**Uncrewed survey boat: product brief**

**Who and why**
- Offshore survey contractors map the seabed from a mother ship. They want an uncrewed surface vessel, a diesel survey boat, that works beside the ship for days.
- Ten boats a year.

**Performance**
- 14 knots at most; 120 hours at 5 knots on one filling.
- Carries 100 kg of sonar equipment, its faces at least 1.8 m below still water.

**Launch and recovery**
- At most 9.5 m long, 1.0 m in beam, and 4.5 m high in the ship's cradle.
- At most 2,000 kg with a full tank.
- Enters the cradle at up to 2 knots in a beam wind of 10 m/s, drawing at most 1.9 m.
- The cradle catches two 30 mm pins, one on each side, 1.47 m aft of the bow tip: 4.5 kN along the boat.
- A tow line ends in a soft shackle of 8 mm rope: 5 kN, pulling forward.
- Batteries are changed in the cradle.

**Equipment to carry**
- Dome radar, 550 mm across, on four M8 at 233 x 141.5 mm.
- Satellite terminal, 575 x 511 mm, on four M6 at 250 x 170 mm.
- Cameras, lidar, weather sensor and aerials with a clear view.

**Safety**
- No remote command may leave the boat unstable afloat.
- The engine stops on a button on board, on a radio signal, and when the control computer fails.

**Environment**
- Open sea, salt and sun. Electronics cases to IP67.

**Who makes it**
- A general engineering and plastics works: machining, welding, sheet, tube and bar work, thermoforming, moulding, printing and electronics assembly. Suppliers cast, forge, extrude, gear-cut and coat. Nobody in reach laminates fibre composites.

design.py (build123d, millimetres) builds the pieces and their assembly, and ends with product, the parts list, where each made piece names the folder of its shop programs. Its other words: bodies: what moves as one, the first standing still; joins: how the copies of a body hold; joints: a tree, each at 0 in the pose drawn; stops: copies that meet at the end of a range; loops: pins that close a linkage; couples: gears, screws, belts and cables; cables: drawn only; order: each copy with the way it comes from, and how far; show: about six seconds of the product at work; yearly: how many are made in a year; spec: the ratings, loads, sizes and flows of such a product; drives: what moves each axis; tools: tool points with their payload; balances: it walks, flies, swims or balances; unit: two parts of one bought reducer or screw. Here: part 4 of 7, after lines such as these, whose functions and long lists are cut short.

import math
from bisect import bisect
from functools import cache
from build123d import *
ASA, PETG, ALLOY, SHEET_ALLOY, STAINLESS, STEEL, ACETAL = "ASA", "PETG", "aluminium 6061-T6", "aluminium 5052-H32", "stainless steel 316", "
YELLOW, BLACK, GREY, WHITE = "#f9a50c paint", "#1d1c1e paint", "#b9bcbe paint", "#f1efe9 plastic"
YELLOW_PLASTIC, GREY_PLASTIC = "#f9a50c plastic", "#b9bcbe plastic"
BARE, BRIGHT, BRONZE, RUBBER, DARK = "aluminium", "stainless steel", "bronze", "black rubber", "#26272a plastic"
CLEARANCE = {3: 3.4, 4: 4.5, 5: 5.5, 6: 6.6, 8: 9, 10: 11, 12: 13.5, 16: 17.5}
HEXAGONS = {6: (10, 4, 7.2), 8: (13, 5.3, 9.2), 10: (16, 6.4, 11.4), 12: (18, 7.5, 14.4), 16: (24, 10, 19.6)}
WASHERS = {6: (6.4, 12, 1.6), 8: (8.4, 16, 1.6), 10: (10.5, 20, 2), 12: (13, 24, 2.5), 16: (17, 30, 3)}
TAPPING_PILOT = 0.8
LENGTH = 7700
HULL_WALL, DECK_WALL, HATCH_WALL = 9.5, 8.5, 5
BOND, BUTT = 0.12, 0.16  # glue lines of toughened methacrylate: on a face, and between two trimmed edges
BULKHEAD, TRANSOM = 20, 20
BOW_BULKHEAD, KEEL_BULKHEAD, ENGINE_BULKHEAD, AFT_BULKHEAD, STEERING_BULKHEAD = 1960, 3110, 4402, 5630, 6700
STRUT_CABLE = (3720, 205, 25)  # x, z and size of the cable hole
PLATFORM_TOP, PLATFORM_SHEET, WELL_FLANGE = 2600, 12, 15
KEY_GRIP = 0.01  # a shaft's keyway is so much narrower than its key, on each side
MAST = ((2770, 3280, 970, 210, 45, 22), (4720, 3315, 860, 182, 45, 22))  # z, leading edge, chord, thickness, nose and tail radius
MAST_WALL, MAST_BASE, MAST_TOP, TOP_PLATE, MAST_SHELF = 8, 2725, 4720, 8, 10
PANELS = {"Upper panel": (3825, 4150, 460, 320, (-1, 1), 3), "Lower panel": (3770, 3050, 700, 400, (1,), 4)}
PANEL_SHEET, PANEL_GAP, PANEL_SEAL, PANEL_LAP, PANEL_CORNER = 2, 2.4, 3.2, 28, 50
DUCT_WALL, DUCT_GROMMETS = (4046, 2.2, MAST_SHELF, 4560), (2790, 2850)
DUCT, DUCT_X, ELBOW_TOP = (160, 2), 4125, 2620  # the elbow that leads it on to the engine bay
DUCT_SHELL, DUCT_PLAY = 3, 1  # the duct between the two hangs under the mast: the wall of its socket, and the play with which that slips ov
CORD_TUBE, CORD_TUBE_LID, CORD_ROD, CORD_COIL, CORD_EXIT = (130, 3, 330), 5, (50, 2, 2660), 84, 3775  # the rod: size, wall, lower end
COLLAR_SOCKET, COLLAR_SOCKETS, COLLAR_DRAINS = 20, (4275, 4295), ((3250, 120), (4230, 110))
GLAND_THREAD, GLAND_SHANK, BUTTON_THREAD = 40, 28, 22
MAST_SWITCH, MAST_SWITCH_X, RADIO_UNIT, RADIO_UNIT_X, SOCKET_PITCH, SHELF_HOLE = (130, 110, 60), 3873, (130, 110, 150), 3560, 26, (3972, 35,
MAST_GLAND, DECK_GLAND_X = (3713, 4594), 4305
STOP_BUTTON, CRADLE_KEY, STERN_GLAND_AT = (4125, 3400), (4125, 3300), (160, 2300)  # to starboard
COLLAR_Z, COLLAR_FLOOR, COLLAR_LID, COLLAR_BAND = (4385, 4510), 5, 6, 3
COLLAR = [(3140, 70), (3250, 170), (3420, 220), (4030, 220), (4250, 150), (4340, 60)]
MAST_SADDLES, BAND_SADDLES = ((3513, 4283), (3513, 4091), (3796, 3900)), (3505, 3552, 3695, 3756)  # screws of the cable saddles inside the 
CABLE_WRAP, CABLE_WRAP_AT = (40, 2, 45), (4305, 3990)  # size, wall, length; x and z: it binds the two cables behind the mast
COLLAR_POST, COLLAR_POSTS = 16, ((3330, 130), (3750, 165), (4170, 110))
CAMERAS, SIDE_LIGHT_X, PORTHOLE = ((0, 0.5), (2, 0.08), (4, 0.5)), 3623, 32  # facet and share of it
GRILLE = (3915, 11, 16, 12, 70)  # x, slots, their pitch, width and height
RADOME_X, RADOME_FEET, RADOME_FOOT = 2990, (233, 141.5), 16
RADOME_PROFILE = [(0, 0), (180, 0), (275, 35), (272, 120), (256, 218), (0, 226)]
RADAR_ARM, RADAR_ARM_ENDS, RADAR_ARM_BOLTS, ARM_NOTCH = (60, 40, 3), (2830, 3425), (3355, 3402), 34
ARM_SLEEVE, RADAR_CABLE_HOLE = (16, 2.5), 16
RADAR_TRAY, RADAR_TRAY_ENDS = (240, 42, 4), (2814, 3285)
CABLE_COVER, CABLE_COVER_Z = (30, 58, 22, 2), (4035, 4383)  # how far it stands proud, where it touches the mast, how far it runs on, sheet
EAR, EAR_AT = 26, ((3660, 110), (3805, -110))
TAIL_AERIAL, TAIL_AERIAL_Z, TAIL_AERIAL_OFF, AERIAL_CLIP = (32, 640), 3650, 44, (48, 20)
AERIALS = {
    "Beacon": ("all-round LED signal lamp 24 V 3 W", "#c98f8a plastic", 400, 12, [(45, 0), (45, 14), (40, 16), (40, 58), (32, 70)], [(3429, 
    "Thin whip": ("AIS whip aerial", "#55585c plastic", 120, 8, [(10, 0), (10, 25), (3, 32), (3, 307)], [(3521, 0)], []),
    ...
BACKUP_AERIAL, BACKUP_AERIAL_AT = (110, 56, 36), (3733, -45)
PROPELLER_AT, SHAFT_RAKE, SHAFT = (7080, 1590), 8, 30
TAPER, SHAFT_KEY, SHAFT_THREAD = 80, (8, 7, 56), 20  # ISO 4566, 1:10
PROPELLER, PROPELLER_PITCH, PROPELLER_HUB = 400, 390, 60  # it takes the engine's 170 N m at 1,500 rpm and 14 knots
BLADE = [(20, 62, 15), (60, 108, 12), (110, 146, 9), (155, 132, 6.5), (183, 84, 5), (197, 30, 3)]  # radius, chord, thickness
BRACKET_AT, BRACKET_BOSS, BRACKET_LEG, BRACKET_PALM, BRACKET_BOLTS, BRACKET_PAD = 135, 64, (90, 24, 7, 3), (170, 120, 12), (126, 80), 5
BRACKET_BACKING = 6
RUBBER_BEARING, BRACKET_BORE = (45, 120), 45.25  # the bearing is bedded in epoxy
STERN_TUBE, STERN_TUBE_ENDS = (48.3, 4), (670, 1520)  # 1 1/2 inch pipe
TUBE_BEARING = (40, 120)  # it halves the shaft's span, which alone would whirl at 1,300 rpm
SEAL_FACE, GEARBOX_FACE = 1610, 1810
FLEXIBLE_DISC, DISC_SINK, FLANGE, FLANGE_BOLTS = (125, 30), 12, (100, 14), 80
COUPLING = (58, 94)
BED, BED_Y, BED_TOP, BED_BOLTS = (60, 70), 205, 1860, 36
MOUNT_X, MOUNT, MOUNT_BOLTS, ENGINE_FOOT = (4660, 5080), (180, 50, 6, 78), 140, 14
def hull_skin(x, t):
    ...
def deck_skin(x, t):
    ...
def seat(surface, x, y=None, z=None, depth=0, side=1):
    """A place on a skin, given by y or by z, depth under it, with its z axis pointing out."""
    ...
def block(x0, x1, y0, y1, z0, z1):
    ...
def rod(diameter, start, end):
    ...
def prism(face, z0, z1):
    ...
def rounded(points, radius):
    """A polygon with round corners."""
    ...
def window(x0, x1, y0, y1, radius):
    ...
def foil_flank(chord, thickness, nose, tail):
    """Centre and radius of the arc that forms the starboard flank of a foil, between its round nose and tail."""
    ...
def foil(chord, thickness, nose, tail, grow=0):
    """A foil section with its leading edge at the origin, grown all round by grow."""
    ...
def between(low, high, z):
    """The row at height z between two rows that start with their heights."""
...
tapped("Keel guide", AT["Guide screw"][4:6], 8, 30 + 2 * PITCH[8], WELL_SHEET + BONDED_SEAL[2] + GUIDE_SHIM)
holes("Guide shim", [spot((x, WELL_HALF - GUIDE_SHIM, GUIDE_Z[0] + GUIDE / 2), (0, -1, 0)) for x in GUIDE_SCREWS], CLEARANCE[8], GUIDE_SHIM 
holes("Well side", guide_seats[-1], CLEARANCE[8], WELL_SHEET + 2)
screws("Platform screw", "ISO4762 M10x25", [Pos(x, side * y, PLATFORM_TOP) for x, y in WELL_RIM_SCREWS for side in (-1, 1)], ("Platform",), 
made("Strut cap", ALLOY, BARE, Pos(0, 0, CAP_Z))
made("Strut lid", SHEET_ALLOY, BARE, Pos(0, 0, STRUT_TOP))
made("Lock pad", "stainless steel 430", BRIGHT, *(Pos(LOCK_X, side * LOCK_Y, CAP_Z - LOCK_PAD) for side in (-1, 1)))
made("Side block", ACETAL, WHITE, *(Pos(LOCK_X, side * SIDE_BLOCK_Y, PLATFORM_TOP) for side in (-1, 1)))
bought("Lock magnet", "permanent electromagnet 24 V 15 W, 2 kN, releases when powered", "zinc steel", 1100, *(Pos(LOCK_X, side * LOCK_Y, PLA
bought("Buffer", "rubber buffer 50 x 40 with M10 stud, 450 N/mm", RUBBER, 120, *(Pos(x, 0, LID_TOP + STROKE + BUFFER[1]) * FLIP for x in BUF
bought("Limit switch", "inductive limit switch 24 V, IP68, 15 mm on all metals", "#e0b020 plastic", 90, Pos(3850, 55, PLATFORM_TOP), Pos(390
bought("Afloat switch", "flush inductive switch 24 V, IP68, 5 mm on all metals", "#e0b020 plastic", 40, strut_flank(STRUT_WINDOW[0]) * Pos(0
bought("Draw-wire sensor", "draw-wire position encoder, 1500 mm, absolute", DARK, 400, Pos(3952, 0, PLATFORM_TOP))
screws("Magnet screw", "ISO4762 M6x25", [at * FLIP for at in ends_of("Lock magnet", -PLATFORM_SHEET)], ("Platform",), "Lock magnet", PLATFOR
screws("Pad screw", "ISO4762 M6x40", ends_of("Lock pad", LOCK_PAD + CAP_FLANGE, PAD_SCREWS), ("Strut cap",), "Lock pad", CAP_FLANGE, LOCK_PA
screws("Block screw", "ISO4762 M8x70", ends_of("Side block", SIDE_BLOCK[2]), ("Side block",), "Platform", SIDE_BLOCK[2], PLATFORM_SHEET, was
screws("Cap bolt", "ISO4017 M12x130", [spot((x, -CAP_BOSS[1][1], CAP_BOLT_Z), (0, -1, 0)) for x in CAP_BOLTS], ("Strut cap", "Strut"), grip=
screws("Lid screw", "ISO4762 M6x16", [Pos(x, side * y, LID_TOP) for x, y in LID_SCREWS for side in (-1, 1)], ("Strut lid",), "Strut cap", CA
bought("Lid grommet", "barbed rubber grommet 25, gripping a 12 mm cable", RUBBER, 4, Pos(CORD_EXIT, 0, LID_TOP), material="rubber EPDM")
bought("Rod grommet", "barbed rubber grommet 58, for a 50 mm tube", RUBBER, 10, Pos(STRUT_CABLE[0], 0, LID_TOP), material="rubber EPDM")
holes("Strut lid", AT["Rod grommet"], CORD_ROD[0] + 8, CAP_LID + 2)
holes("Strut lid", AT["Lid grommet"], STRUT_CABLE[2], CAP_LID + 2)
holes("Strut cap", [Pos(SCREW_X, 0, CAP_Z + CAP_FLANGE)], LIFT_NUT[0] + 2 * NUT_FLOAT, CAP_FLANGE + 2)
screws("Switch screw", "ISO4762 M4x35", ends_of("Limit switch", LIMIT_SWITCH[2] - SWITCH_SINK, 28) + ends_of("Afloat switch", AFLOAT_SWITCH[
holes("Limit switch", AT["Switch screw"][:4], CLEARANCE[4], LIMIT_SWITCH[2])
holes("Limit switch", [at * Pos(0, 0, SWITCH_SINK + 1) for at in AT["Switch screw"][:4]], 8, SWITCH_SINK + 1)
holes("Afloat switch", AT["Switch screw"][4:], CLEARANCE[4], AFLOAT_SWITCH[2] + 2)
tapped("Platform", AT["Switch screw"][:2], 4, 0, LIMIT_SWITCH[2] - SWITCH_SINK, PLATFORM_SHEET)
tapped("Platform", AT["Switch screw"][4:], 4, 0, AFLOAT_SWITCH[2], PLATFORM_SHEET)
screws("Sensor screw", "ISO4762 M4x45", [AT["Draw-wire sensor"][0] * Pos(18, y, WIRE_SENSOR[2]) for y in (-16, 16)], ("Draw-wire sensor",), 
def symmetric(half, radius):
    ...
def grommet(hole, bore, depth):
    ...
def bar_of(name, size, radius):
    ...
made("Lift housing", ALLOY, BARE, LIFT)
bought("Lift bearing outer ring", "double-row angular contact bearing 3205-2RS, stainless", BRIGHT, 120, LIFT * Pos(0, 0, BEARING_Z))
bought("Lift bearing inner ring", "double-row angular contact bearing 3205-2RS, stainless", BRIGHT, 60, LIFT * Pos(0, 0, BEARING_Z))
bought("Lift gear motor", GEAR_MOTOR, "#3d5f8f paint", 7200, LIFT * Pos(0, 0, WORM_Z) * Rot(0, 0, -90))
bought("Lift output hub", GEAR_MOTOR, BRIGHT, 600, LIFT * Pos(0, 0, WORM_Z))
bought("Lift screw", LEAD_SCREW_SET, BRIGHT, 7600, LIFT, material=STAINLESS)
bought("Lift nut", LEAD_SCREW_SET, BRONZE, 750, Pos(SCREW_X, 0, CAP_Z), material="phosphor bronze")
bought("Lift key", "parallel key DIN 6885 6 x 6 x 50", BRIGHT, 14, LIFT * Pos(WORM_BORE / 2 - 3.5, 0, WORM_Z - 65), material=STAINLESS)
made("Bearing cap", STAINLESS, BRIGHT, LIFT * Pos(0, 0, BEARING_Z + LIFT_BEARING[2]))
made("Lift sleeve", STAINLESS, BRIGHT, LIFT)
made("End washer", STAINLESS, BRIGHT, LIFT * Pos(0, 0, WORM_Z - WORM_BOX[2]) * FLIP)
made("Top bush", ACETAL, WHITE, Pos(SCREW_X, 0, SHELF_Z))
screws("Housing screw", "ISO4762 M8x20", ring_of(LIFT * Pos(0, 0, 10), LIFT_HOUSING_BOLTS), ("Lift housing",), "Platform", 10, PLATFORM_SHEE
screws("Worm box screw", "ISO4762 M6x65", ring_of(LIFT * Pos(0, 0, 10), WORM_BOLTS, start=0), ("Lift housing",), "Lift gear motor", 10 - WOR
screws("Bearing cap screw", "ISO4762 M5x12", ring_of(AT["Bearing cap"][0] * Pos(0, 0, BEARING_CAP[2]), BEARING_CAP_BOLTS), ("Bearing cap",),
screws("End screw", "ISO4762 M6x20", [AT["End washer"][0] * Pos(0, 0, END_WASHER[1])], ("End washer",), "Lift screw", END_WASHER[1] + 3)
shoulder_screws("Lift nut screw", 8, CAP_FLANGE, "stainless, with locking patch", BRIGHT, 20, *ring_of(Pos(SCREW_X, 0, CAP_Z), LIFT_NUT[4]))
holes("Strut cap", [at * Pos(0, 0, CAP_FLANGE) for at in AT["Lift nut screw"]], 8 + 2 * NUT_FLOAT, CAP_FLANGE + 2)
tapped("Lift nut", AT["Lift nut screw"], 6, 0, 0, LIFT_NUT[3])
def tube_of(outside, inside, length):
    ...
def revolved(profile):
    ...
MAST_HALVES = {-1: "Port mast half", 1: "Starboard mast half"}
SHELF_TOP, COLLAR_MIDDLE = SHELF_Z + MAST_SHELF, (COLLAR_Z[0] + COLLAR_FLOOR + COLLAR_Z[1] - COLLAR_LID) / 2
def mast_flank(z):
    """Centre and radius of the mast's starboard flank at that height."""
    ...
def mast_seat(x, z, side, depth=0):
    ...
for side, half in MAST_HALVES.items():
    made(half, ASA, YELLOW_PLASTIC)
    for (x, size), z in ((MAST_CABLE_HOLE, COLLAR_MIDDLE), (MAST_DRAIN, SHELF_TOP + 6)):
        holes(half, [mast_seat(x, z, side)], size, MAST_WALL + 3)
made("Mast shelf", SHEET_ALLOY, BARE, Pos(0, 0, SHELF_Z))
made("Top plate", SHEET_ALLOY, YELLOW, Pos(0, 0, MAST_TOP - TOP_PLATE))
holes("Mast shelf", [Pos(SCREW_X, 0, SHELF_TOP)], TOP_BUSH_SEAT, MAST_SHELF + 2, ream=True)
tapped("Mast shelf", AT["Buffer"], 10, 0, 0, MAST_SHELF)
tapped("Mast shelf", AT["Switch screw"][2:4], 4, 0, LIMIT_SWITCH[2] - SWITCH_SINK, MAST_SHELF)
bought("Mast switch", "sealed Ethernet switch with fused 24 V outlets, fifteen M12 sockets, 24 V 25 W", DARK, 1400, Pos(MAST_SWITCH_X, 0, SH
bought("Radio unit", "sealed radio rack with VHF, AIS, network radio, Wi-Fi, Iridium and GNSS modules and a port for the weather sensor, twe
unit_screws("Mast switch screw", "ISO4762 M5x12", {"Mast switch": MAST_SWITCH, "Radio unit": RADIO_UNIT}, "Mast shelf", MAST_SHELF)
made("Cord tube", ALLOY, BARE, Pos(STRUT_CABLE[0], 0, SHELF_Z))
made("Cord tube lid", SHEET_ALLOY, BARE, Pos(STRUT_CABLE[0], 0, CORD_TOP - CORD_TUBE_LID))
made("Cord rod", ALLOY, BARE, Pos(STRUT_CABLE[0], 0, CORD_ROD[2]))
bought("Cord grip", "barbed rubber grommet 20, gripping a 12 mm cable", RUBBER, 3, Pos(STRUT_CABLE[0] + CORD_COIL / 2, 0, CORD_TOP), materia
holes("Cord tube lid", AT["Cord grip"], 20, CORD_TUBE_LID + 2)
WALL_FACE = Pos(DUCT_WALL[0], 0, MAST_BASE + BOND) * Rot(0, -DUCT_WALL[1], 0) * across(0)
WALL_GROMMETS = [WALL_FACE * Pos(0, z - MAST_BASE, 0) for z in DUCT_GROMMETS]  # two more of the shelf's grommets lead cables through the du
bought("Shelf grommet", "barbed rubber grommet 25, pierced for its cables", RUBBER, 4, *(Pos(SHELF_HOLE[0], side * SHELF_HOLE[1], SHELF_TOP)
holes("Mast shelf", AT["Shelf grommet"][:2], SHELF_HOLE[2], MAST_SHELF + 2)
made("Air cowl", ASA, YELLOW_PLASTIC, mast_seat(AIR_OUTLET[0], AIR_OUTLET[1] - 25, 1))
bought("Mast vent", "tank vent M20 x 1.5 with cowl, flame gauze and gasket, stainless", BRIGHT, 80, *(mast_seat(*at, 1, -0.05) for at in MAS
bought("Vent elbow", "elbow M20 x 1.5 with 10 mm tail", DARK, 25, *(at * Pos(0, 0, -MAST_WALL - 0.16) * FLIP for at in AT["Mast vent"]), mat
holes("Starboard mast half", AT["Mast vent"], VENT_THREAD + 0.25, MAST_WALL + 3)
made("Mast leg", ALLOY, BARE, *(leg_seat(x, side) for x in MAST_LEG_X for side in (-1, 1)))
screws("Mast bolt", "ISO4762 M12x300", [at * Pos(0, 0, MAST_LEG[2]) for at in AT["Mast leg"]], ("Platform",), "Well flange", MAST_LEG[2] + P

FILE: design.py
def make_mast_shelf():
    with BuildPart() as shelf:
        with BuildSketch():
            add(foil_at(MAST, SHELF_TOP, -MAST_WALL - BOND / 2))
            add(window(duct_wall_x(SHELF_TOP, DUCT_WALL[2] + BOND / 2), 4500, -200, 200, 0), mode=Mode.SUBTRACT)
            with Locations((STRUT_CABLE[0], 0)):
                Circle(CORD_TUBE[0] / 2 + BOND, mode=Mode.SUBTRACT)
        extrude(amount=MAST_SHELF, dir=(0, 0, 1))
        add(drilled("Mast shelf"), mode=Mode.SUBTRACT)
    return shelf.part


def make_top_plate():
    with BuildPart() as plate:
        with BuildSketch():
            add(foil_at(MAST, MAST_TOP - TOP_PLATE))
            add([window(x - EAR, x + EAR, *sorted((0, y + math.copysign(EAR, y))), EAR - 1) for x, y in EAR_AT])
        extrude(amount=TOP_PLATE, dir=(0, 0, 1))
        add(drilled("Top plate"), mode=Mode.SUBTRACT)
    return plate.part


def socket_box(name, size, columns):
    """A boxed unit with three rows of sealed sockets on its top."""
    with BuildPart() as unit:
        add(boxed(name, size))
        with BuildSketch(Plane.XY.offset(size[2])), GridLocations(SOCKET_PITCH, SOCKET_PITCH, columns, 3):
            Circle(8)
        extrude(amount=12)
    return unit.part


def make_mast_switch():
    return socket_box("Mast switch", MAST_SWITCH, 5)


# Access panels, rolled to the flank and screwed on over a sponge seal
for name, (x, z, length, height, sides, count) in PANELS.items():
    made(name, SHEET_ALLOY, YELLOW, *(mast_seat(x, z, side) for side in sides))
    bought(name + " seal", "EPDM sponge sealing tape 24 x 3.2, self-adhesive", RUBBER, 20, *AT[name], material="foam")
    pair("glue", name, name + " seal")
    radius, reach = mast_flank(z)[1], (length / 2 - PANEL_LAP / 2, height / 2 - PANEL_LAP / 2)
    plan = [((reach[0] - PANEL_CORNER) * (2 * k / (count - 1) - 1), j * reach[1]) for k in range(count) for j in (-1, 1)] + [(-reach[0], 0), (reach[0], 0)]
    seats = {side: [at * Pos(0, v, -radius) * Rot(0, math.degrees(math.asin(u / radius)), 0) * Pos(0, 0, radius + PANEL_GAP + PANEL_SHEET) for u, v in plan] for side, at in zip(sides, AT[name])}
    screws(name + " screw", "TAPPING 4.2x13", sum(seats.values(), []), (name, name + " seal"))
    for side in sides:
        holes(MAST_HALVES[side], seats[side], round(4.2 * TAPPING_PILOT, 1), 15)


def panel_outline(name, inset=0):
    _, _, length, height, _, _ = PANELS[name]
    return window(inset - length / 2, length / 2 - inset, inset - height / 2, height / 2 - inset, PANEL_CORNER - inset)


def rolled(name, panel, outline, gap, thickness):
    """An outline laid on the mast's flank, gap above it."""
    radius = mast_flank(PANELS[panel][1])[1]
    arc = Edge.make_circle(radius + gap, Plane((0, -300, -radius), (1, 0, 0), (0, -1, 0)), 60, 120)
    face = Face.extrude(arc, (0, 600, 0)).intersect(prism(outline, -200, 50)).faces()[0]
    with BuildPart() as part:
        add(Solid.thicken(face, math.copysign(thickness, face.normal_at().Z)))
        add(drilled(name), mode=Mode.SUBTRACT)
    return part.part


def panel_seal(name):
    return rolled(name + " seal", name, Face(panel_outline(name, 2).outer_wire(), [panel_outline(name, PANEL_LAP - 2).outer_wire()]), PANEL_GAP - PANEL_SEAL, PANEL_SEAL)


def make_upper_panel():
    return rolled("Upper panel", "Upper panel", panel_outline("Upper panel"), PANEL_GAP, PANEL_SHEET)


def make_lower_panel():
    return rolled("Lower panel", "Lower panel", panel_outline("Lower panel"), PANEL_GAP, PANEL_SHEET)


def make_upper_panel_seal():
    return panel_seal("Upper panel")


def make_lower_panel_seal():
    return panel_seal("Lower panel")


# Air comes in through the collar's grilles, drops its spray on the shelf, and goes over the wall and down the mast's tail, the duct and the elbow to the fan
ELBOW_LEG = ENGINE_BULKHEAD + BULKHEAD - 1 - DUCT_X
FAN_AT, DUCT_FOOT, DUCT_STEP = (0, ELBOW_TOP - ELBOW_LEG), PLATFORM_TOP + 2 * DUCT_PLAY, ELBOW_TOP + 2 * DUCT_PLAY
made("Duct wall", ASA, GREY_PLASTIC, WALL_FACE * Pos(0, 0, -DUCT_WALL[2]))
made("Air duct", PETG, GREY_PLASTIC, Pos(DUCT_X, 0, DUCT_FOOT))
made("Air elbow", ALLOY, BARE, spot((DUCT_X, 0, ELBOW_TOP), DOWN, FORE), spot((DUCT_X + ELBOW_LEG, *FAN_AT), FORE, DOWN))
holes("Duct wall", WALL_GROMMETS, SHELF_HOLE[2], DUCT_WALL[2] + 2)
join("glue", "Duct wall", "Mast shelf", *MAST_HALVES.values())
join("weld", "Air elbow-1", "Air elbow-2")
join("glue", "Air elbow-1", "Platform")
join("glue", "Air elbow-2", "Engine bulkhead")
join("glue", "Air duct", "Duct wall", *MAST_HALVES.values())


def duct_wall_x(z, ahead=0):
    """Where the wall's aft face is at that height, or a face so far ahead of it."""
    rake = math.radians(DUCT_WALL[1])
    return DUCT_WALL[0] - (z - MAST_BASE) * math.tan(rake) - ahead / math.cos(rake)


def make_duct_wall():
    length = (DUCT_WALL[3] - MAST_BASE) / math.cos(math.radians(DUCT_WALL[1]))
    middles = [(WALL_FACE * Pos(0, length * k / 8, 0)).position for k in range(9)]
    edge = [(centre.Y + math.sqrt((radius - MAST_WALL - BOND / 2) ** 2 - (at.X - centre.X) ** 2), length * k / 8) for k, at in enumerate(middles) for centre, radius in [mast_flank(at.Z)]]
    with BuildPart() as wall:
        with BuildSketch():
            with BuildLine():
                starboard, port_side = Spline(edge), Spline([(-y, up) for y, up in edge])
                Line(starboard @ 0, port_side @ 0)
                Line(starboard @ 1, port_side @ 1)
            make_face()
        extrude(amount=DUCT_WALL[2], dir=(0, 0, 1))
        add(drilled("Duct wall"), mode=Mode.SUBTRACT)
    return wall.part


def duct_mouth(grow, z):
    """The room behind the wall at the mast's base, grown all round, at height z over the duct's foot."""
    room = foil_at(MAST, MAST_BASE, grow - MAST_WALL).intersect(window(DUCT_WALL[0] - grow, 4500, -200, 200, 0)).faces()[0]
    return Pos(-DUCT_X, 0, z) * room


def duct_body(grow):
    """From the elbow's bore up to the mouth; each side of the mouth runs into an arc of that circle."""
    foot, top, radius = DUCT_STEP - DUCT_FOOT, MAST_BASE - BOND - DUCT_FOOT, DUCT[0] / 2 - DUCT[1] + grow
    sides = sorted(duct_mouth(grow, top).edges(), key=lambda edge: math.atan2(edge.center().Y + 1, edge.center().X))
    corners = (-135, -15, 15, 135, 225)
    on_circle = lambda angle: Vector(radius, 0, foot).rotate(Axis.Z, angle)
    arcs = [Edge.make_three_point_arc(on_circle(a), on_circle((a + b) / 2), on_circle(b)) for a, b in zip(corners, corners[1:])]
    return Solid.make_loft([Wire(arcs), Wire(sides)], ruled=True)


def make_air_duct():
    with BuildPart() as duct:
        add(duct_body(DUCT[1] + DUCT_PLAY + DUCT_SHELL))
        Cylinder(DUCT[0] / 2 + DUCT_PLAY + DUCT_SHELL, DUCT_STEP - DUCT_FOOT, align=(Align.CENTER, Align.CENTER, Align.MIN))
        Cylinder(DUCT[0] / 2 + DUCT_PLAY, DUCT_STEP - DUCT_FOOT, align=(Align.CENTER, Align.CENTER, Align.MIN), mode=Mode.SUBTRACT)
        add(duct_body(0), mode=Mode.SUBTRACT)
    return duct.part


def make_air_elbow():
    """One of its two legs, mitred."""
    with BuildPart() as leg:
        add(tube_of(DUCT[0], DUCT[0] - 2 * DUCT[1], ELBOW_LEG + DUCT[0]))
        split(bisect_by=Plane((0, 0, ELBOW_LEG), z_dir=(-1, 0, 1)), keep=Keep.BOTTOM)
    return leg.part


# ---------------------------------------------------------------- sensor collar

BAND_HEIGHT = COLLAR_Z[1] - COLLAR_LID - COLLAR_Z[0] - COLLAR_FLOOR
BAND_PATH = [(COLLAR[0][0], 0), *COLLAR, (COLLAR[-1][0], 0)]
made("Collar floor", SHEET_ALLOY, BLACK, Pos(0, 0, COLLAR_Z[0]))
made("Collar band", SHEET_ALLOY, BLACK, *(Pos(0, 0, COLLAR_MIDDLE) * Rot(angle, 0, 0) for angle in (-90, 90)))
made("Collar post", ALLOY, BLACK, *(Pos(x, side * y, COLLAR_Z[0] + COLLAR_FLOOR) for x, y in COLLAR_POSTS for side in (-1, 1)))
made("Collar lid", SHEET_ALLOY, BLACK, Pos(0, 0, COLLAR_Z[1] - COLLAR_LID))
join("weld", "Collar floor", "Collar band", "Collar post")
join("weld", "Collar band-1", "Collar band-2")
join("glue", "Collar floor", *MAST_HALVES.values())
screws("Collar screw", "ISO10642 M6x20", [at * Pos(0, 0, BAND_HEIGHT + COLLAR_LID) for at in AT["Collar post"]], ("Collar lid",), "Collar post", COLLAR_LID)
holes("Collar floor", [Pos(x, side * y, COLLAR_Z[0] + COLLAR_FLOOR) for x, y in COLLAR_DRAINS for side in (-1, 1)], 8, COLLAR_FLOOR + 2)
# The mast's trunk cable plugs in under the collar, the tail aerial's lead on top of it
bought("Collar socket", "panel socket M20 x 1.5, IP68, with its plug", DARK, 60, Pos(COLLAR_SOCKETS[0], 0, COLLAR_Z[0]) * FLIP, Pos(COLLAR_SOCKETS[1], 0, COLLAR_Z[1]), threads=[thread(True, COLLAR_SOCKET, -1, -14, pitch=1.5)])
bought("Collar socket nut", "lock nut M20 x 1.5, stainless", BRIGHT, 12, *(at * Pos(0, 0, -sheet) * FLIP for at, sheet in zip(AT["Collar socket"], (COLLAR_FLOOR, COLLAR_LID))), material=STAINLESS, threads=[thread(False, COLLAR_SOCKET, 0, 6, pitch=1.5)])
for plate, at in zip(("Collar floor", "Collar lid"), AT["Collar socket"]):
    holes(plate, [at], COLLAR_SOCKET + 0.5, COLLAR_LID + 2)


def band_seat(facet, share, side):
    a, b = (Vector(x, side * y, COLLAR_MIDDLE) for x, y in COLLAR[facet:facet + 2])
    return spot(a + (b - a) * share, Vector(0, 0, side).cross(b - a)) * Pos(0, 0, COLLAR_BAND / 2)

portholes = {"Camera": CAMERAS, "Side light": [(2, (SIDE_LIGHT_X - COLLAR[2][0]) / (COLLAR[3][0] - COLLAR[2][0]))]}
for name, what in (("Camera", "panel-mount IP68 camera, daylight and infrared, PoE 5 W"), ("Side light", "panel-mount LED navigation side light 24 V 2 W")):
    bought(name, what, "#7c7f84 paint", 250, *(band_seat(*at, side) for side in (1, -1) for at in portholes[name]), threads=[thread(True, PORTHOLE, -1, -20, pitch=1.5)])
    holes("Collar band", AT[name][:len(portholes[name])], PORTHOLE + 0.5, COLLAR_BAND + 2)
bought("Panel nut", "lock nut M32 x 1.5, stainless", BRIGHT, 30, *(at * Pos(0, 0, -COLLAR_BAND) * FLIP for at in AT["Camera"] + AT["Side light"]), material=STAINLESS, threads=[thread(False, PORTHOLE, 0, 6, pitch=1.5)])


SADDLE_SEATS = {"Port mast half": [mast_seat(x, z, -1) for x, z in MAST_SADDLES], "Collar band": [band_seat(2, (x - COLLAR[2][0]) / (COLLAR[3][0] - COLLAR[2][0]), side) for side in (1, -1) for x in BAND_SADDLES]}
screws("Saddle screw", "TAPPING 4.2x13", sum(SADDLE_SEATS.values(), []))
for name, places in SADDLE_SEATS.items():
    holes(name, places, round(4.2 * TAPPING_PILOT, 1), MAST_WALL + 3)
bought("Cable wrap", "wrap of self-amalgamating silicone tape", WHITE, 10, Pos(CABLE_WRAP_AT[0], 0, CABLE_WRAP_AT[1] - CABLE_WRAP[2] / 2), material="silicone")


def make_cable_wrap():
    size, wall, length = CABLE_WRAP
    with BuildPart() as wrap:
        with BuildSketch():
            SlotOverall(size - 2 * wall, size / 2 + 2 * wall)
            SlotOverall(size - 4 * wall, size / 2, mode=Mode.SUBTRACT)
        extrude(amount=length)
    return wrap.part


def collar_plate(name, grow, z, thickness):
    with BuildPart() as plate:
        with BuildSketch():
            outline = symmetric(COLLAR, COLLAR_BAND * 1.5 + 1)
            add(Face(outline.outer_wire().offset_2d(grow)) if grow else outline)
            add(foil_at(MAST, z, BUTT), mode=Mode.SUBTRACT)
        extrude(amount=thickness, dir=(0, 0, 1))
        add(drilled(name), mode=Mode.SUBTRACT)
    return plate.part


def make_collar_floor():
    return collar_plate("Collar floor", 0, COLLAR_Z[0], COLLAR_FLOOR)


def make_collar_lid():
    return collar_plate("Collar lid", COLLAR_BAND / 2, COLLAR_Z[1] - COLLAR_LID - 8, COLLAR_LID)


def grille():
    x, count, pitch, width, height = GRILLE
    return [Pos(x + pitch * (k - (count - 1) / 2), 0) * window(-width / 2, width / 2, -height / 2, height / 2, width / 2 - 1) for k in range(count)]


def bent_strip(name, path, thickness, width, cutters=()):
    """A strip that is bent along a path in x and z, with its width evenly about y."""
    with BuildPart() as part:
        extrude(strip(path, thickness, thickness + 1), width / 2, both=True)
        if cutters or name in HOLES:
            add([*cutters, *drilled(name)], mode=Mode.SUBTRACT)
    return part.part


def make_collar_band():
    return bent_strip("Collar band", BAND_PATH, COLLAR_BAND, BAND_HEIGHT, [prism(slot, 200, 240) for slot in grille()])


def post_of(name, diameter, length):
    with BuildPart() as post:
        Cylinder(diameter / 2, length, align=(Align.CENTER, Align.CENTER, Align.MIN))
        if name in HOLES:
            add(drilled(name), mode=Mode.SUBTRACT)
    return post.part


def make_collar_post():
    return post_of("Collar post", COLLAR_POST, BAND_HEIGHT)


def porthole_unit(lens, length):
    radius = PORTHOLE / 2
    return revolved([(0, 3), (lens, 2), (lens, 4), (radius + 3, 4), (radius + 4, 0), (radius, 0), (radius, -20), (radius - 2, -22), (radius - 2, -length), (0, -length)])


def make_camera():
    return porthole_unit(13, 55)


def make_side_light():
    return porthole_unit(9, 35)


def thin_nut(size, height):
    with BuildPart() as nut:
        add(hexagon(size + 6, 0, height))
        Hole(size / 2)
    return nut.part


def make_collar_socket():
    radius = COLLAR_SOCKET / 2
    return revolved([(0, -14), (radius, -14), (radius, 0), (radius + 3, 0), (radius + 3, 10), (radius + 1, 12), (0, 12)])


def make_collar_socket_nut():
    return thin_nut(COLLAR_SOCKET, 6)


def make_panel_nut():
    return thin_nut(PORTHOLE, 6)


# ---------------------------------------------------------------- radar

TRAY_TOP = SHELF_TOP + RADAR_ARM[1] + RADAR_TRAY[2]


def channel_path(width, depth, thickness):
    """The middle line of a channel that lies on z = 0, by its outside sizes."""
    half = (width - thickness) / 2
    return [(-half, depth), (-half, thickness / 2), (half, thickness / 2), (half, depth)]


made("Radar arm", ALLOY, BLACK, Pos(0, 0, SHELF_TOP + RADAR_ARM[1] / 2))
made("Arm sleeve", ALLOY, BARE, *(Pos(x, 0, SHELF_TOP + RADAR_ARM[2]) for x in RADAR_ARM_BOLTS))
made("Radar tray", SHEET_ALLOY, BLACK, Pos(sum(RADAR_TRAY_ENDS) / 2, 0, TRAY_TOP) * Rot(0, 0, 90) * FLIP)
MAST_RAKE = math.degrees(math.atan2(MAST[1][1] - MAST[0][1], MAST[1][0] - MAST[0][0]))
made("Cable cover", SHEET_ALLOY, YELLOW, Pos(between(*MAST, sum(CABLE_COVER_Z) / 2)[0], 0, sum(CABLE_COVER_Z) / 2) * Rot(0, MAST_RAKE, 0) * across(0))
bought("Radome", "solid-state dome radar, 24 V 25 W", WHITE, 7000, Pos(RADOME_X, 0, TRAY_TOP + RADOME_FOOT))
join("weld", "Radar arm", "Radar tray")
join("glue", "Cable cover", *MAST_HALVES.values())
screws("Radar arm screw", "ISO4762 M10x55", [Pos(x, 0, SHELF_TOP + RADAR_ARM[1]) for x in RADAR_ARM_BOLTS], ("Radar arm",), "Mast shelf", RADAR_ARM[1], MAST_SHELF, washer=True)
screws("Radome screw", "ISO4017 M8x20", [at * FLIP for at in grid_of(Pos(RADOME_X, 0, TRAY_TOP - RADAR_TRAY[2]), *RADOME_FEET)], ("Radar tray",), "Radome", RADAR_TRAY[2], washer=True)
COVER_CHANNEL_X = AT["Cable cover"][0].position.X - CABLE_COVER[0] / 2 + 2
bought("Collar grommet", "barbed rubber grommet 16", RUBBER, 2, Pos(COVER_CHANNEL_X, 0, COLLAR_Z[0] + COLLAR_FLOOR), material="rubber EPDM")
holes("Collar floor", AT["Collar grommet"], RADAR_CABLE_HOLE, COLLAR_FLOOR + 2)
join("press", "Collar grommet", "Collar floor")


def make_radar_arm():
    width, height, wall = RADAR_ARM
    with BuildPart() as arm:
        with BuildSketch(Plane.YZ.offset(RADAR_ARM_ENDS[0])):
            Rectangle(width, height)
            Rectangle(width - 2 * wall, height - 2 * wall, mode=Mode.SUBTRACT)
        extrude(amount=RADAR_ARM_ENDS[1] - RADAR_ARM_ENDS[0])
        add(drilled("Radar arm"), mode=Mode.SUBTRACT)
    return arm.part


def make_arm_sleeve():
    """It keeps the bolts from crushing the arm."""
    return tube_of(ARM_SLEEVE[0], ARM_SLEEVE[0] - 2 * ARM_SLEEVE[1], RADAR_ARM[1] - 2 * RADAR_ARM[2])


def make_collar_grommet():
    return grommet(RADAR_CABLE_HOLE, 8, COLLAR_FLOOR)


def make_radar_tray():
    return bent_strip("Radar tray", channel_path(*RADAR_TRAY), RADAR_TRAY[2], RADAR_TRAY_ENDS[1] - RADAR_TRAY_ENDS[0])


def make_radome():
    with BuildPart() as radome:
        with BuildSketch(Plane.XZ) as section:
            add(rounded(RADOME_PROFILE, 0))
            fillet([v for v in section.vertices() if v.X > 1], 28)
        revolve(axis=Axis.Z)
        with Locations((0, 0, -RADOME_FOOT)), GridLocations(*RADOME_FEET, 2, 2):
            Cylinder(16, RADOME_FOOT + 5, align=(Align.CENTER, Align.CENTER, Align.MIN))
        add(drilled("Radome"), mode=Mode.SUBTRACT)
    return radome.part


def cable_cover_path():
    """A nose of five facets between two cheeks that lie on the mast's flanks; x runs aft from the leading edge."""
    proud, touch, cheek, sheet = CABLE_COVER
    centre, radius = foil_flank(*between(*MAST, CABLE_COVER_Z[0])[1:])
    lean = math.degrees(math.asin((centre.X - touch) / radius))
    normal, step = Vector(0, 1).rotate(Axis.Z, lean), (90 - lean) / 3
    contact = centre + normal * (radius + BOND + sheet / 2)
    nose = (contact + Vector(proud, 0)).dot(normal) / (1 + normal.X)
    half = [Vector(nose - proud, 0) + normal.rotate(Axis.Z, step * k) * (nose / math.cos(math.radians(step / 2))) for k in (2.5, 1.5, 0.5)] + [contact + normal.rotate(Axis.Z, -90) * cheek]
    return [(-p.Y, p.X) for p in half[::-1]] + [(p.Y, p.X) for p in half]


def make_cable_cover():
    """A fairing on the leading edge, over the radar's cable."""
    return bent_strip("Cable cover", cable_cover_path(), CABLE_COVER[3], CABLE_COVER_Z[1] - CABLE_COVER_Z[0])


# ---------------------------------------------------------------- aerials and mast fittings

stud_length = lambda stud: TOP_PLATE + HEXAGONS[stud][2] + 2


def stand(name, what, finish, grams, stud, on_top, on_collar):
    """An aerial on its hollow stud, with a lock nut under the plate."""
    seats = [("Top plate", Pos(x, y, MAST_TOP), TOP_PLATE) for x, y in on_top] + [("Collar lid", Pos(x, y, COLLAR_Z[1]), COLLAR_LID) for x, y in on_collar]
    bought(name, what, finish, grams, *(at for _, at, _ in seats), threads=[thread(True, stud, -2, -stud_length(stud))])
    catalogue(name + " nut", f"ISO7040 M{stud}", [at * Pos(0, 0, -sheet) * FLIP for _, at, sheet in seats])
    for plate, at, sheet in seats:
        holes(plate, [at], stud + 0.5, sheet + 2)


for name, (what, finish, grams, stud, _, on_top, on_collar) in AERIALS.items():
    stand(name, what, finish, grams, stud, on_top, on_collar)
stand("Backup aerial", "Iridium patch aerial with M12 stud", WHITE, 200, 12, [BACKUP_AERIAL_AT], [])


def aerial(name):
    stud, outline = AERIALS[name][3:5]
    return revolved([(0, -stud_length(stud)), (stud / 2, -stud_length(stud)), (stud / 2, 0), *outline, (0, outline[-1][1])])


def make_beacon():
    return aerial("Beacon")


def make_thin_whip():
    return aerial("Thin whip")


def make_positioning_aerial():
    return aerial("Positioning aerial")


def make_rod_aerial():
    return aerial("Rod aerial")


def make_long_aerial():
    return aerial("Long aerial")


def make_weather_sensor():
    with BuildPart() as sensor:
        add([aerial("Weather sensor"), prism(window(-58, -30, -14, 14, 6), 80, 165), rod(16, (-15, 0, 125), (-15, -41, 125))])
    return sensor.part


def make_short_aerial():
    return aerial("Short aerial")


def make_lidar():
    return aerial("Lidar")

def make_backup_aerial():
    with BuildPart() as patch:
        with BuildSketch():
            RectangleRounded(*BACKUP_AERIAL[:2], 14)
        extrude(amount=BACKUP_AERIAL[2])
        fillet(patch.edges().group_by(Axis.Z)[-1], 8)
        add(rod(12, (0, 0, 0), (0, 0, -stud_length(12))))
    return patch.part


def tail_centre(z):
    edge, chord, _, _, tail = between(*MAST, z)
    return Vector(edge + chord - tail, 0, z)


TAIL_RADIUS = MAST[0][-1]
TRAILING_EDGE = spot(tail_centre(TAIL_AERIAL_Z), tail_centre(MAST_TOP) - tail_centre(MAST_BASE), (tail_centre(MAST_TOP) - tail_centre(MAST_BASE)).cross(Vector(0, -1, 0)))
made("Aerial clip", "rubber EPDM", RUBBER, *(TRAILING_EDGE * Pos(0, 0, z) for z in (10, TAIL_AERIAL[1] - AERIAL_CLIP[1] - 10)))
bought("Tail aerial", "VHF dipole aerial in a glass-fibre tube", WHITE, 600, TRAILING_EDGE * Pos(TAIL_AERIAL_OFF, 0, 0))
join("glue", "Aerial clip", *MAST_HALVES.values(), "Tail aerial")


def make_aerial_clip():
    width, height = AERIAL_CLIP
    with BuildPart() as clip:
        with BuildSketch():
            add(window(0.7 * TAIL_RADIUS, TAIL_AERIAL_OFF, 5 - width / 2, width / 2 - 5, 0))
            with Locations((TAIL_AERIAL_OFF, 0)):
                Circle(width / 2)
                Circle(TAIL_AERIAL[0] / 2, mode=Mode.SUBTRACT)
            Circle(TAIL_RADIUS, mode=Mode.SUBTRACT)
        extrude(amount=height, dir=(0, 0, 1))
    return clip.part


def make_tail_aerial():
    radius, length = TAIL_AERIAL[0] / 2, TAIL_AERIAL[1]
    return revolved([(0, 0), (radius - 2, 0), (radius, 2), (radius, length - 4), (radius - 4, length), (0, length)])


# Cable glands and the stop button, each held by a nut; the glands' rubber inserts are left out
GLAND_SEATS = {"Port mast half": mast_seat(*MAST_GLAND, -1, -0.05), "Mast foot": seat(deck_skin, DECK_GLAND_X, 0, depth=-0.05), "Transom": across(LENGTH + 0.05) * Pos(STERN_GLAND_AT), "Starboard mast half": mast_seat(*MAST_GLAND, 1, -0.05)}
GLAND_GRIPS = (MAST_WALL + 0.3, HATCH_WALL + 0.38, TRANSOM + 0.05, MAST_WALL + 0.3)
bought("Deck gland", "cable gland M40 x 1.5 with gasket, for one or two cables to 28", DARK, 120, *GLAND_SEATS.values(), threads=[thread(True, GLAND_THREAD, -2, -GLAND_SHANK, pitch=1.5)])
bought("Deck gland nut", "lock nut M40 x 1.5", DARK, 10, *(at * Pos(0, 0, -grip) * FLIP for at, grip in zip(AT["Deck gland"], GLAND_GRIPS)), threads=[thread(False, GLAND_THREAD, 0, 6, pitch=1.5)])
bought("Stop button", "emergency stop button 22, IP69K, two NC contacts", "#c0281e plastic", 120, mast_seat(*STOP_BUTTON, 1, -0.05), threads=[thread(True, BUTTON_THREAD, -2, -20, pitch=1)])
bought("Cradle key switch", "key switch 22, IP69K, which springs back when let go", DARK, 90, mast_seat(*CRADLE_KEY, 1, -0.05), threads=[thread(True, BUTTON_THREAD, -2, -20, pitch=1)])
bought("Stop button nut", "ring nut M22 x 1", DARK, 4, *(at * Pos(0, 0, -MAST_WALL - 0.16) * FLIP for at in AT["Stop button"] + AT["Cradle key switch"]), threads=[thread(False, BUTTON_THREAD, 0, 5, pitch=1)])
for shell, at in GLAND_SEATS.items():
    holes(shell, [at], GLAND_THREAD + 0.25, TRANSOM + 3 if shell == "Transom" else MAST_WALL + 3)
holes("Starboard mast half", AT["Stop button"] + AT["Cradle key switch"], BUTTON_THREAD + 0.25, MAST_WALL + 3)


def make_deck_gland():
    return revolved([(15, -GLAND_SHANK), (GLAND_THREAD / 2, -GLAND_SHANK), (GLAND_THREAD / 2, 0), (30, 0), (30, 6), (24, 8), (24, 20), (20, 24), (15, 24)])


def make_deck_gland_nut():
    return thin_nut(GLAND_THREAD, 6)


def make_stop_button():
    return revolved([(0, -36), (BUTTON_THREAD / 2, -36), (BUTTON_THREAD / 2, 0), (18, 0), (18, 10), (9, 12), (9, 18), (20, 20), (20, 26), (12, 31), (0, 32)])


def make_cradle_key_switch():
    return revolved([(0, -36), (BUTTON_THREAD / 2, -36), (BUTTON_THREAD / 2, 0), (15, 0), (15, 8), (10, 10), (10, 16), (0, 16)])


def make_stop_button_nut():
    return thin_nut(BUTTON_THREAD, 5)


# ---------------------------------------------------------------- shaft line

SHAFT_LINE = Pos(PROPELLER_AT[0], 0, PROPELLER_AT[1]) * Rot(0, SHAFT_RAKE - 90, 0)


def on_shaft(distance):
    """A place on the shaft, with z pointing forward and x up."""
    return SHAFT_LINE * Pos(0, 0, distance)


COUPLING_FACE = GEARBOX_FACE - FLEXIBLE_DISC[1]
SHAFT_KEY_AT = (on_shaft(-SHAFT_KEY[2] / 2) * Pos(SHAFT / 2 - TAPER / 40 - 4, 0, 0), on_shaft(COUPLING_FACE - 10 - SHAFT_KEY[2]) * Pos(SHAFT / 2 - 4, 0, 0))
DIESEL = "marine diesel engine, 4 cylinders, 28 kW at 3000 rpm, with 2:1 reversing gearbox, speed sensor, starter, energise-to-run fuel solenoid, and 12 V and 24 V alternators"
FACE_SEAL = "dripless face seal for a 30 mm shaft, with bellows, hose clips and water feed"
ENGINE = Pos(on_shaft(GEARBOX_FACE).position)
bought("Engine", DIESEL, "#2a62a8 paint", 165000, ENGINE)
bought("Gearbox flange", DIESEL, "zinc steel", 1500, on_shaft(GEARBOX_FACE))
bought("Propeller shaft", "propeller shaft 30 x 1850, duplex stainless, ISO 4566 taper and keyways", BRIGHT, 10000, SHAFT_LINE, material=STAINLESS, threads=[thread(True, SHAFT_THREAD, -TAPER / 2, -TAPER / 2 - 26, pitch=1.5)])
bought("Propeller", "three-blade bronze propeller 400 x 390, right hand, ISO 4566 bore 30", BRONZE, 4500, SHAFT_LINE, material="phosphor bronze")
bought("Propeller nut", "bronze propeller nut M20 x 1.5 with cone", BRONZE, 400, on_shaft(-TAPER / 2) * FLIP, material="phosphor bronze", threads=[thread(False, SHAFT_THREAD, 0, 30, pitch=1.5)])
bought("Shaft key", "parallel key DIN 6885 8 x 7 x 56", BRIGHT, 25, *SHAFT_KEY_AT, material=STAINLESS)
bought("Flexible disc", "flexible shaft coupling disc 125 x 30 with steel bushes, 280 N m", "#b3261e plastic", 600, on_shaft(COUPLING_FACE))
made("Coupling", "steel C45", "zinc steel", on_shaft(COUPLING_FACE - COUPLING[1]))
bought("Shaft seal bellows", FACE_SEAL, RUBBER, 250, on_shaft(STERN_TUBE_ENDS[1]), material="rubber NBR")
bought("Shaft seal rotor", FACE_SEAL, BRIGHT, 600, on_shaft(SEAL_FACE))
made("Stern tube", STAINLESS, YELLOW, on_shaft(STERN_TUBE_ENDS[0]))
join("press", "Propeller shaft", "Shaft key")
rotor_seats = [on_shaft(SEAL_FACE + 14) * Rot(0, 0, angle) * Rot(0, 90, 0) * Pos(0, 0, SHAFT / 2 + 16) for angle in (-45, 45)]
catalogue("Rotor set screw, thread lock", "ISO4026 M8x16", rotor_seats)
nut_seat = AT["Propeller nut"][0] * Pos(0, 0, 9) * Rot(0, 90, 0) * Pos(0, 0, SHAFT_THREAD / 2 + 12)
catalogue("Nut set screw, thread lock", "ISO4026 M6x12", [nut_seat])
tapped("Propeller nut", [nut_seat], 6, 0, 0, 12)
bought("Tube bearing", "water-lubricated shaft bearing 30 x 40 x 120, phenolic shell", DARK, 150, on_shaft(STERN_TUBE_ENDS[0]))
join("glue", "Tube bearing", "Stern tube")
tapped("Shaft seal rotor", rotor_seats, 8, 0, 0, 16)
join("clamp", "Shaft seal bellows", "Stern tube")
join("glue", "Stern tube", "Hull", "Aft bulkhead")
holes("Hull", [on_shaft(850) * FLIP], 48.5, 450)
holes("Aft bulkhead", [on_shaft(1430) * FLIP], 48.5, 50)
# Gearbox and coupling each have four screws of their own in the disc, which flexes between them
disc_seats = [at * FLIP for at in ring_of(on_shaft(COUPLING_FACE + DISC_SINK), FLANGE_BOLTS, start=0)]
screws("Disc screw", "ISO4762 M10x30", disc_seats, ("Flexible disc",), "Gearbox flange", FLEXIBLE_DISC[1] - DISC_SINK, FLANGE[1])
holes("Flexible disc", [at * Pos(0, 0, DISC_SINK) for at in disc_seats], 18, DISC_SINK)
screws("Flange screw", "ISO4762 M10x30", [at * FLIP for at in ring_of(on_shaft(COUPLING_FACE - FLANGE[1]), FLANGE_BOLTS)], ("Coupling",), "Flexible disc", FLANGE[1])
screws("Coupling bolt", "ISO4017 M8x75", [on_shaft(COUPLING_FACE - COUPLING[1] + 16) * Rot(90, 0, 0) * Pos(0, 0, COUPLING[0] / 2)], ("Coupling", "Propeller shaft"), grip=COUPLING[0], washer=True, nut=True, hole=8.1)


def keyway(at, owner, grow=0, depth=SHAFT_KEY[1]):
    return owner.inverse() * at * block(0, depth, -SHAFT_KEY[0] / 2 - grow, SHAFT_KEY[0] / 2 + grow, -100 * (grow > 0), SHAFT_KEY[2] + 100 * (grow > 0))


def make_propeller_shaft():
    tip = -TAPER / 2 - 26
    with BuildPart() as shaft:
        revolve(turned([(0, tip), (SHAFT_THREAD / 2, tip), (SHAFT_THREAD / 2, 2 - TAPER / 2), (SHAFT / 2 - TAPER / 20 + 0.1, 2 - TAPER / 2), (SHAFT / 2, TAPER / 2),
                        (SHAFT / 2, COUPLING_FACE - 5), (SHAFT / 2 - 1, COUPLING_FACE - 4), (0, COUPLING_FACE - 4)]), Axis.Z)
        add([*(keyway(at, SHAFT_LINE, -KEY_GRIP) for at in SHAFT_KEY_AT), *drilled("Propeller shaft")], mode=Mode.SUBTRACT)
    return shaft.part


def make_shaft_key():
    with BuildPart() as key:
        add(keyway(HOME, HOME))
    return key.part


def make_propeller():
    sections = [(Plane.YZ.offset(r).location * Rot(0, 0, 180 + math.degrees(math.atan(PROPELLER_PITCH / math.tau / r))) * Pos(-chord / 2, 0) * foil(chord, thickness, thickness / 4, thickness / 8)).outer_wire() for r, chord, thickness in BLADE]
    blade = Solid.make_loft(sections)
    with BuildPart() as propeller:
        revolve(turned([(0, -TAPER / 2), (PROPELLER_HUB / 2 - 5, -TAPER / 2), (PROPELLER_HUB / 2, -TAPER / 4), (PROPELLER_HUB / 2, TAPER / 2), (0, TAPER / 2)]), Axis.Z)
        add([Rot(0, 0, 120 * k) * blade for k in range(3)])
        add([lathed([(0, -TAPER / 2), (SHAFT / 2 - TAPER / 20, -TAPER / 2), (SHAFT / 2, TAPER / 2), (0, TAPER / 2)]), keyway(SHAFT_KEY_AT[0], SHAFT_LINE, 0.02, SHAFT_KEY[1] + 0.3)], mode=Mode.SUBTRACT)
    return propeller.part


def make_propeller_nut():
    with BuildPart() as nut:
        revolve(turned([(0, 0), (24, 0), (22, 14), (15, 34), (6, 48), (0, 51)]), Axis.Z)
        add([rod(SHAFT_THREAD, (0, 0, 0), (0, 0, 30)), block(-30, 30, 18, 30, 4, 60), block(-30, 30, -30, -18, 4, 60), *drilled("Propeller nut")], mode=Mode.SUBTRACT)
    return nut.part


COUPLING_PROFILE = [(SHAFT / 2 + 0.02, 0.5), (SHAFT / 2 + 0.5, 0), (COUPLING[0] / 2 - 1, 0), (COUPLING[0] / 2, 1), (COUPLING[0] / 2, COUPLING[1] - FLANGE[1]), (FLANGE[0] / 2, COUPLING[1] - FLANGE[1]),
                    (FLANGE[0] / 2, COUPLING[1] - 0.5), (FLANGE[0] / 2 - 0.5, COUPLING[1]), (SHAFT / 2 + 0.02, COUPLING[1])]
COUPLING_KEYWAY = SHAFT / 2 + 3.3


def make_coupling():
    with BuildPart() as coupling:
        revolve(turned(COUPLING_PROFILE), Axis.Z)
        add([block(0, COUPLING_KEYWAY, -SHAFT_KEY[0] / 2 - 0.02, SHAFT_KEY[0] / 2 + 0.02, 0, COUPLING[1]), *drilled("Coupling")], mode=Mode.SUBTRACT)
    return coupling.part


def make_flexible_disc():
    return post_of("Flexible disc", *FLEXIBLE_DISC)


def make_gearbox_flange():
    with BuildPart() as flange:
        revolve(turned([(0, 0), (FLANGE[0] / 2, 0), (FLANGE[0] / 2, FLANGE[1]), (24, FLANGE[1]), (24, 50), (30, 50), (30, 80), (0, 80)]), Axis.Z)
        add(drilled("Gearbox flange"), mode=Mode.SUBTRACT)
    return flange.part


def make_tube_bearing():
    return tube_of(TUBE_BEARING[0], SHAFT + 0.15, TUBE_BEARING[1])


def make_stern_tube():
    return tube_of(STERN_TUBE[0], STERN_TUBE[0] - 2 * STERN_TUBE[1], STERN_TUBE_ENDS[1] - STERN_TUBE_ENDS[0])


def make_shaft_seal_bellows():
    face, bore = SEAL_FACE - STERN_TUBE_ENDS[1] - 0.05, STERN_TUBE[0] / 2 - 0.3
    folds = [(31 + 7 * (k % 2), 6 + 7 * k) for k in range(9)]
    return revolved([(bore, -34), (31, -34), *folds, (34, 64), (34, face), (17, face), (17, 64), (bore, 64)])


def make_shaft_seal_rotor():
    with BuildPart() as rotor:
        add(tube_of(SHAFT + 32, SHAFT + 0.04, 28))
        add(drilled("Shaft seal rotor"), mode=Mode.SUBTRACT)
    return rotor.part

# The bracket is bolted through the hull to a backing plate, each on a rubber pad
PALM = seat(hull_skin, on_shaft(BRACKET_AT).position.X - 10, 0, depth=1 - BRACKET_PAD)
BRACKET_AXIS = PALM.inverse() * on_shaft(BRACKET_AT)
made("Shaft bracket", "phosphor bronze", BRONZE, PALM)
bought("Rubber bearing", "water-lubricated shaft bearing 30 x 45 x 120, brass shell", BRONZE, 450, on_shaft(BRACKET_AT - RUBBER_BEARING[1] / 2))
join("glue", "Rubber bearing", "Shaft bracket")
palm_seats = grid_of(PALM * Pos(0, 0, BRACKET_PALM[2]), *BRACKET_BOLTS)
inside_hull = min((PALM.inverse() * seat(hull_skin, at.position.X + shift, BRACKET_BOLTS[1] / 2 + 10, depth=HULL_WALL)).position.Z for at in palm_seats for shift in (-10, 10))
BACKING_Z = inside_hull + 1 - BRACKET_PAD
made("Bracket pad", "rubber EPDM", RUBBER, PALM * Pos(0, 0, -BRACKET_PAD), PALM * Pos(0, 0, BACKING_Z + BRACKET_PAD) * FLIP)
made("Backing plate", STAINLESS, BRIGHT, PALM * Pos(0, 0, BACKING_Z) * FLIP)
screws("Bracket bolt", "ISO10642 M10x60", palm_seats, ("Shaft bracket", "Bracket pad", "Hull", "Backing plate"), sealed=True, grip=BRACKET_PALM[2] - BACKING_Z + BRACKET_BACKING, nut=True)


def bracket_blank():
    boss = BRACKET_AXIS.position
    with BuildPart() as casting:
        with BuildSketch():
            RectangleRounded(*BRACKET_PALM[:2], 20)
        extrude(amount=BRACKET_PALM[2])
        add(prism(Pos(boss.X - BRACKET_LEG[0] / 2, 0) * foil(*BRACKET_LEG), BRACKET_PALM[2] / 2, boss.Z))
        fillet(casting.edges(Select.NEW), 6)
        add(BRACKET_AXIS * rod(BRACKET_BOSS, (0, 0, -RUBBER_BEARING[1] / 2), (0, 0, RUBBER_BEARING[1] / 2)))
        fillet(casting.edges(Select.NEW), 2)
    return casting.part


def make_shaft_bracket():
    with BuildPart() as bracket:
        add(bracket_blank())
        add([BRACKET_AXIS * rod(BRACKET_BORE, (0, 0, -RUBBER_BEARING[1]), (0, 0, RUBBER_BEARING[1])), *drilled("Shaft bracket")], mode=Mode.SUBTRACT)
    return bracket.part


def make_bracket_pad():
    return bar_of("Bracket pad", (*BRACKET_PALM[:2], BRACKET_PAD), 20)


def make_backing_plate():
    return bar_of("Backing plate", (*BRACKET_PALM[:2], BRACKET_BACKING), 20)


def make_rubber_bearing():
    return tube_of(RUBBER_BEARING[0], SHAFT + 0.15, RUBBER_BEARING[1])


# ---------------------------------------------------------------- engine

BED_ENDS, FOOT_Z = (ENGINE_BULKHEAD + BULKHEAD, AFT_BULKHEAD), BED_TOP + MOUNT[3]
made("Engine bed", ALLOY, BARE, *(Pos(0, side * BED_Y, BED_TOP - BED[1] / 2) for side in (-1, 1)))
bought("Engine mount", "flexible marine engine mount, 60 kg, with M16 stud", "#33363a paint", 1300, *(Pos(x, side * BED_Y, BED_TOP) for x in MOUNT_X for side in (-1, 1)), threads=[thread(True, 16, MOUNT[3], MOUNT[3] + 45)])
catalogue("Mount washer", "ISO7089 M16", [at * Pos(0, 0, MOUNT[3] + ENGINE_FOOT) for at in AT["Engine mount"]])
catalogue("Mount nut", "ISO7040 M16", [at * Pos(0, 0, WASHERS[16][2]) for at in AT["Mount washer"]])
holes("Engine", AT["Mount washer"], CLEARANCE[16], ENGINE_FOOT + 1, 0)
screws("Mount screw", "ISO4762 M10x30", [at * Pos(i * MOUNT_BOLTS / 2, 0, MOUNT[2]) for at in AT["Engine mount"] for i in (-1, 1)], ("Engine mount",), "Engine bed", MOUNT[2])
for end, name, x, way in (("Fore", "Engine bulkhead", BED_ENDS[0] - BULKHEAD, -1), ("Aft", "Aft bulkhead", BED_ENDS[1] + BULKHEAD, 1)):
    seats = [spot((x, at.position.Y, at.position.Z + j * BED_BOLTS / 2), (way, 0, 0)) for at in AT["Engine bed"] for j in (-1, 1)]
    screws(end + " bed screw", "ISO4017 M10x40", seats, (name,), "Engine bed", BULKHEAD, washer=True, sealed=True)


def make_engine_bed():
    with BuildPart() as bed:
        with BuildSketch(Plane.YZ.offset(BED_ENDS[0])):
            Rectangle(*BED)
        extrude(amount=BED_ENDS[1] - BED_ENDS[0])
        add(drilled("Engine bed"), mode=Mode.SUBTRACT)
    return bed.part


def make_engine_mount():
    with BuildPart() as mount:
        add(bar_of("Engine mount", MOUNT[:3], 12))
        revolve(turned([(0, 2), (24, 2), (24, 40), (20, 48), (8, 48), (8, MOUNT[3] - 13), (14, MOUNT[3] - 13), (14, MOUNT[3]), (8, MOUNT[3]), (8, MOUNT[3] + 45), (0, MOUNT[3] + 45)]), Axis.Z)
        add(prism(window(-52, 52, -22, 22, 18), 2, 34))
    return mount.part


# The engine's own frame: x aft along the output shaft, from its flange
ENGINE_TILT = Rot(0, SHAFT_RAKE, 0)
ENGINE_PORTS = {"exhaust": (-170, -165, 262), "water": (-745, -70, 175), "fuel": (-560, 162, 200), "starter": (-330, -192, 40), "earth": (-340, 112, 200), "gear lever": (-110, 40, 150), "throttle": (-330, -30, 440), "alternator": (-620, 200, 300),
                "return": (-510, 162, 230), "solenoid": (-600, 162, 230), "harness": (-150, -40, 150), "to loop": (-330, -148, 400), "from loop": (-225, -163, 348)}
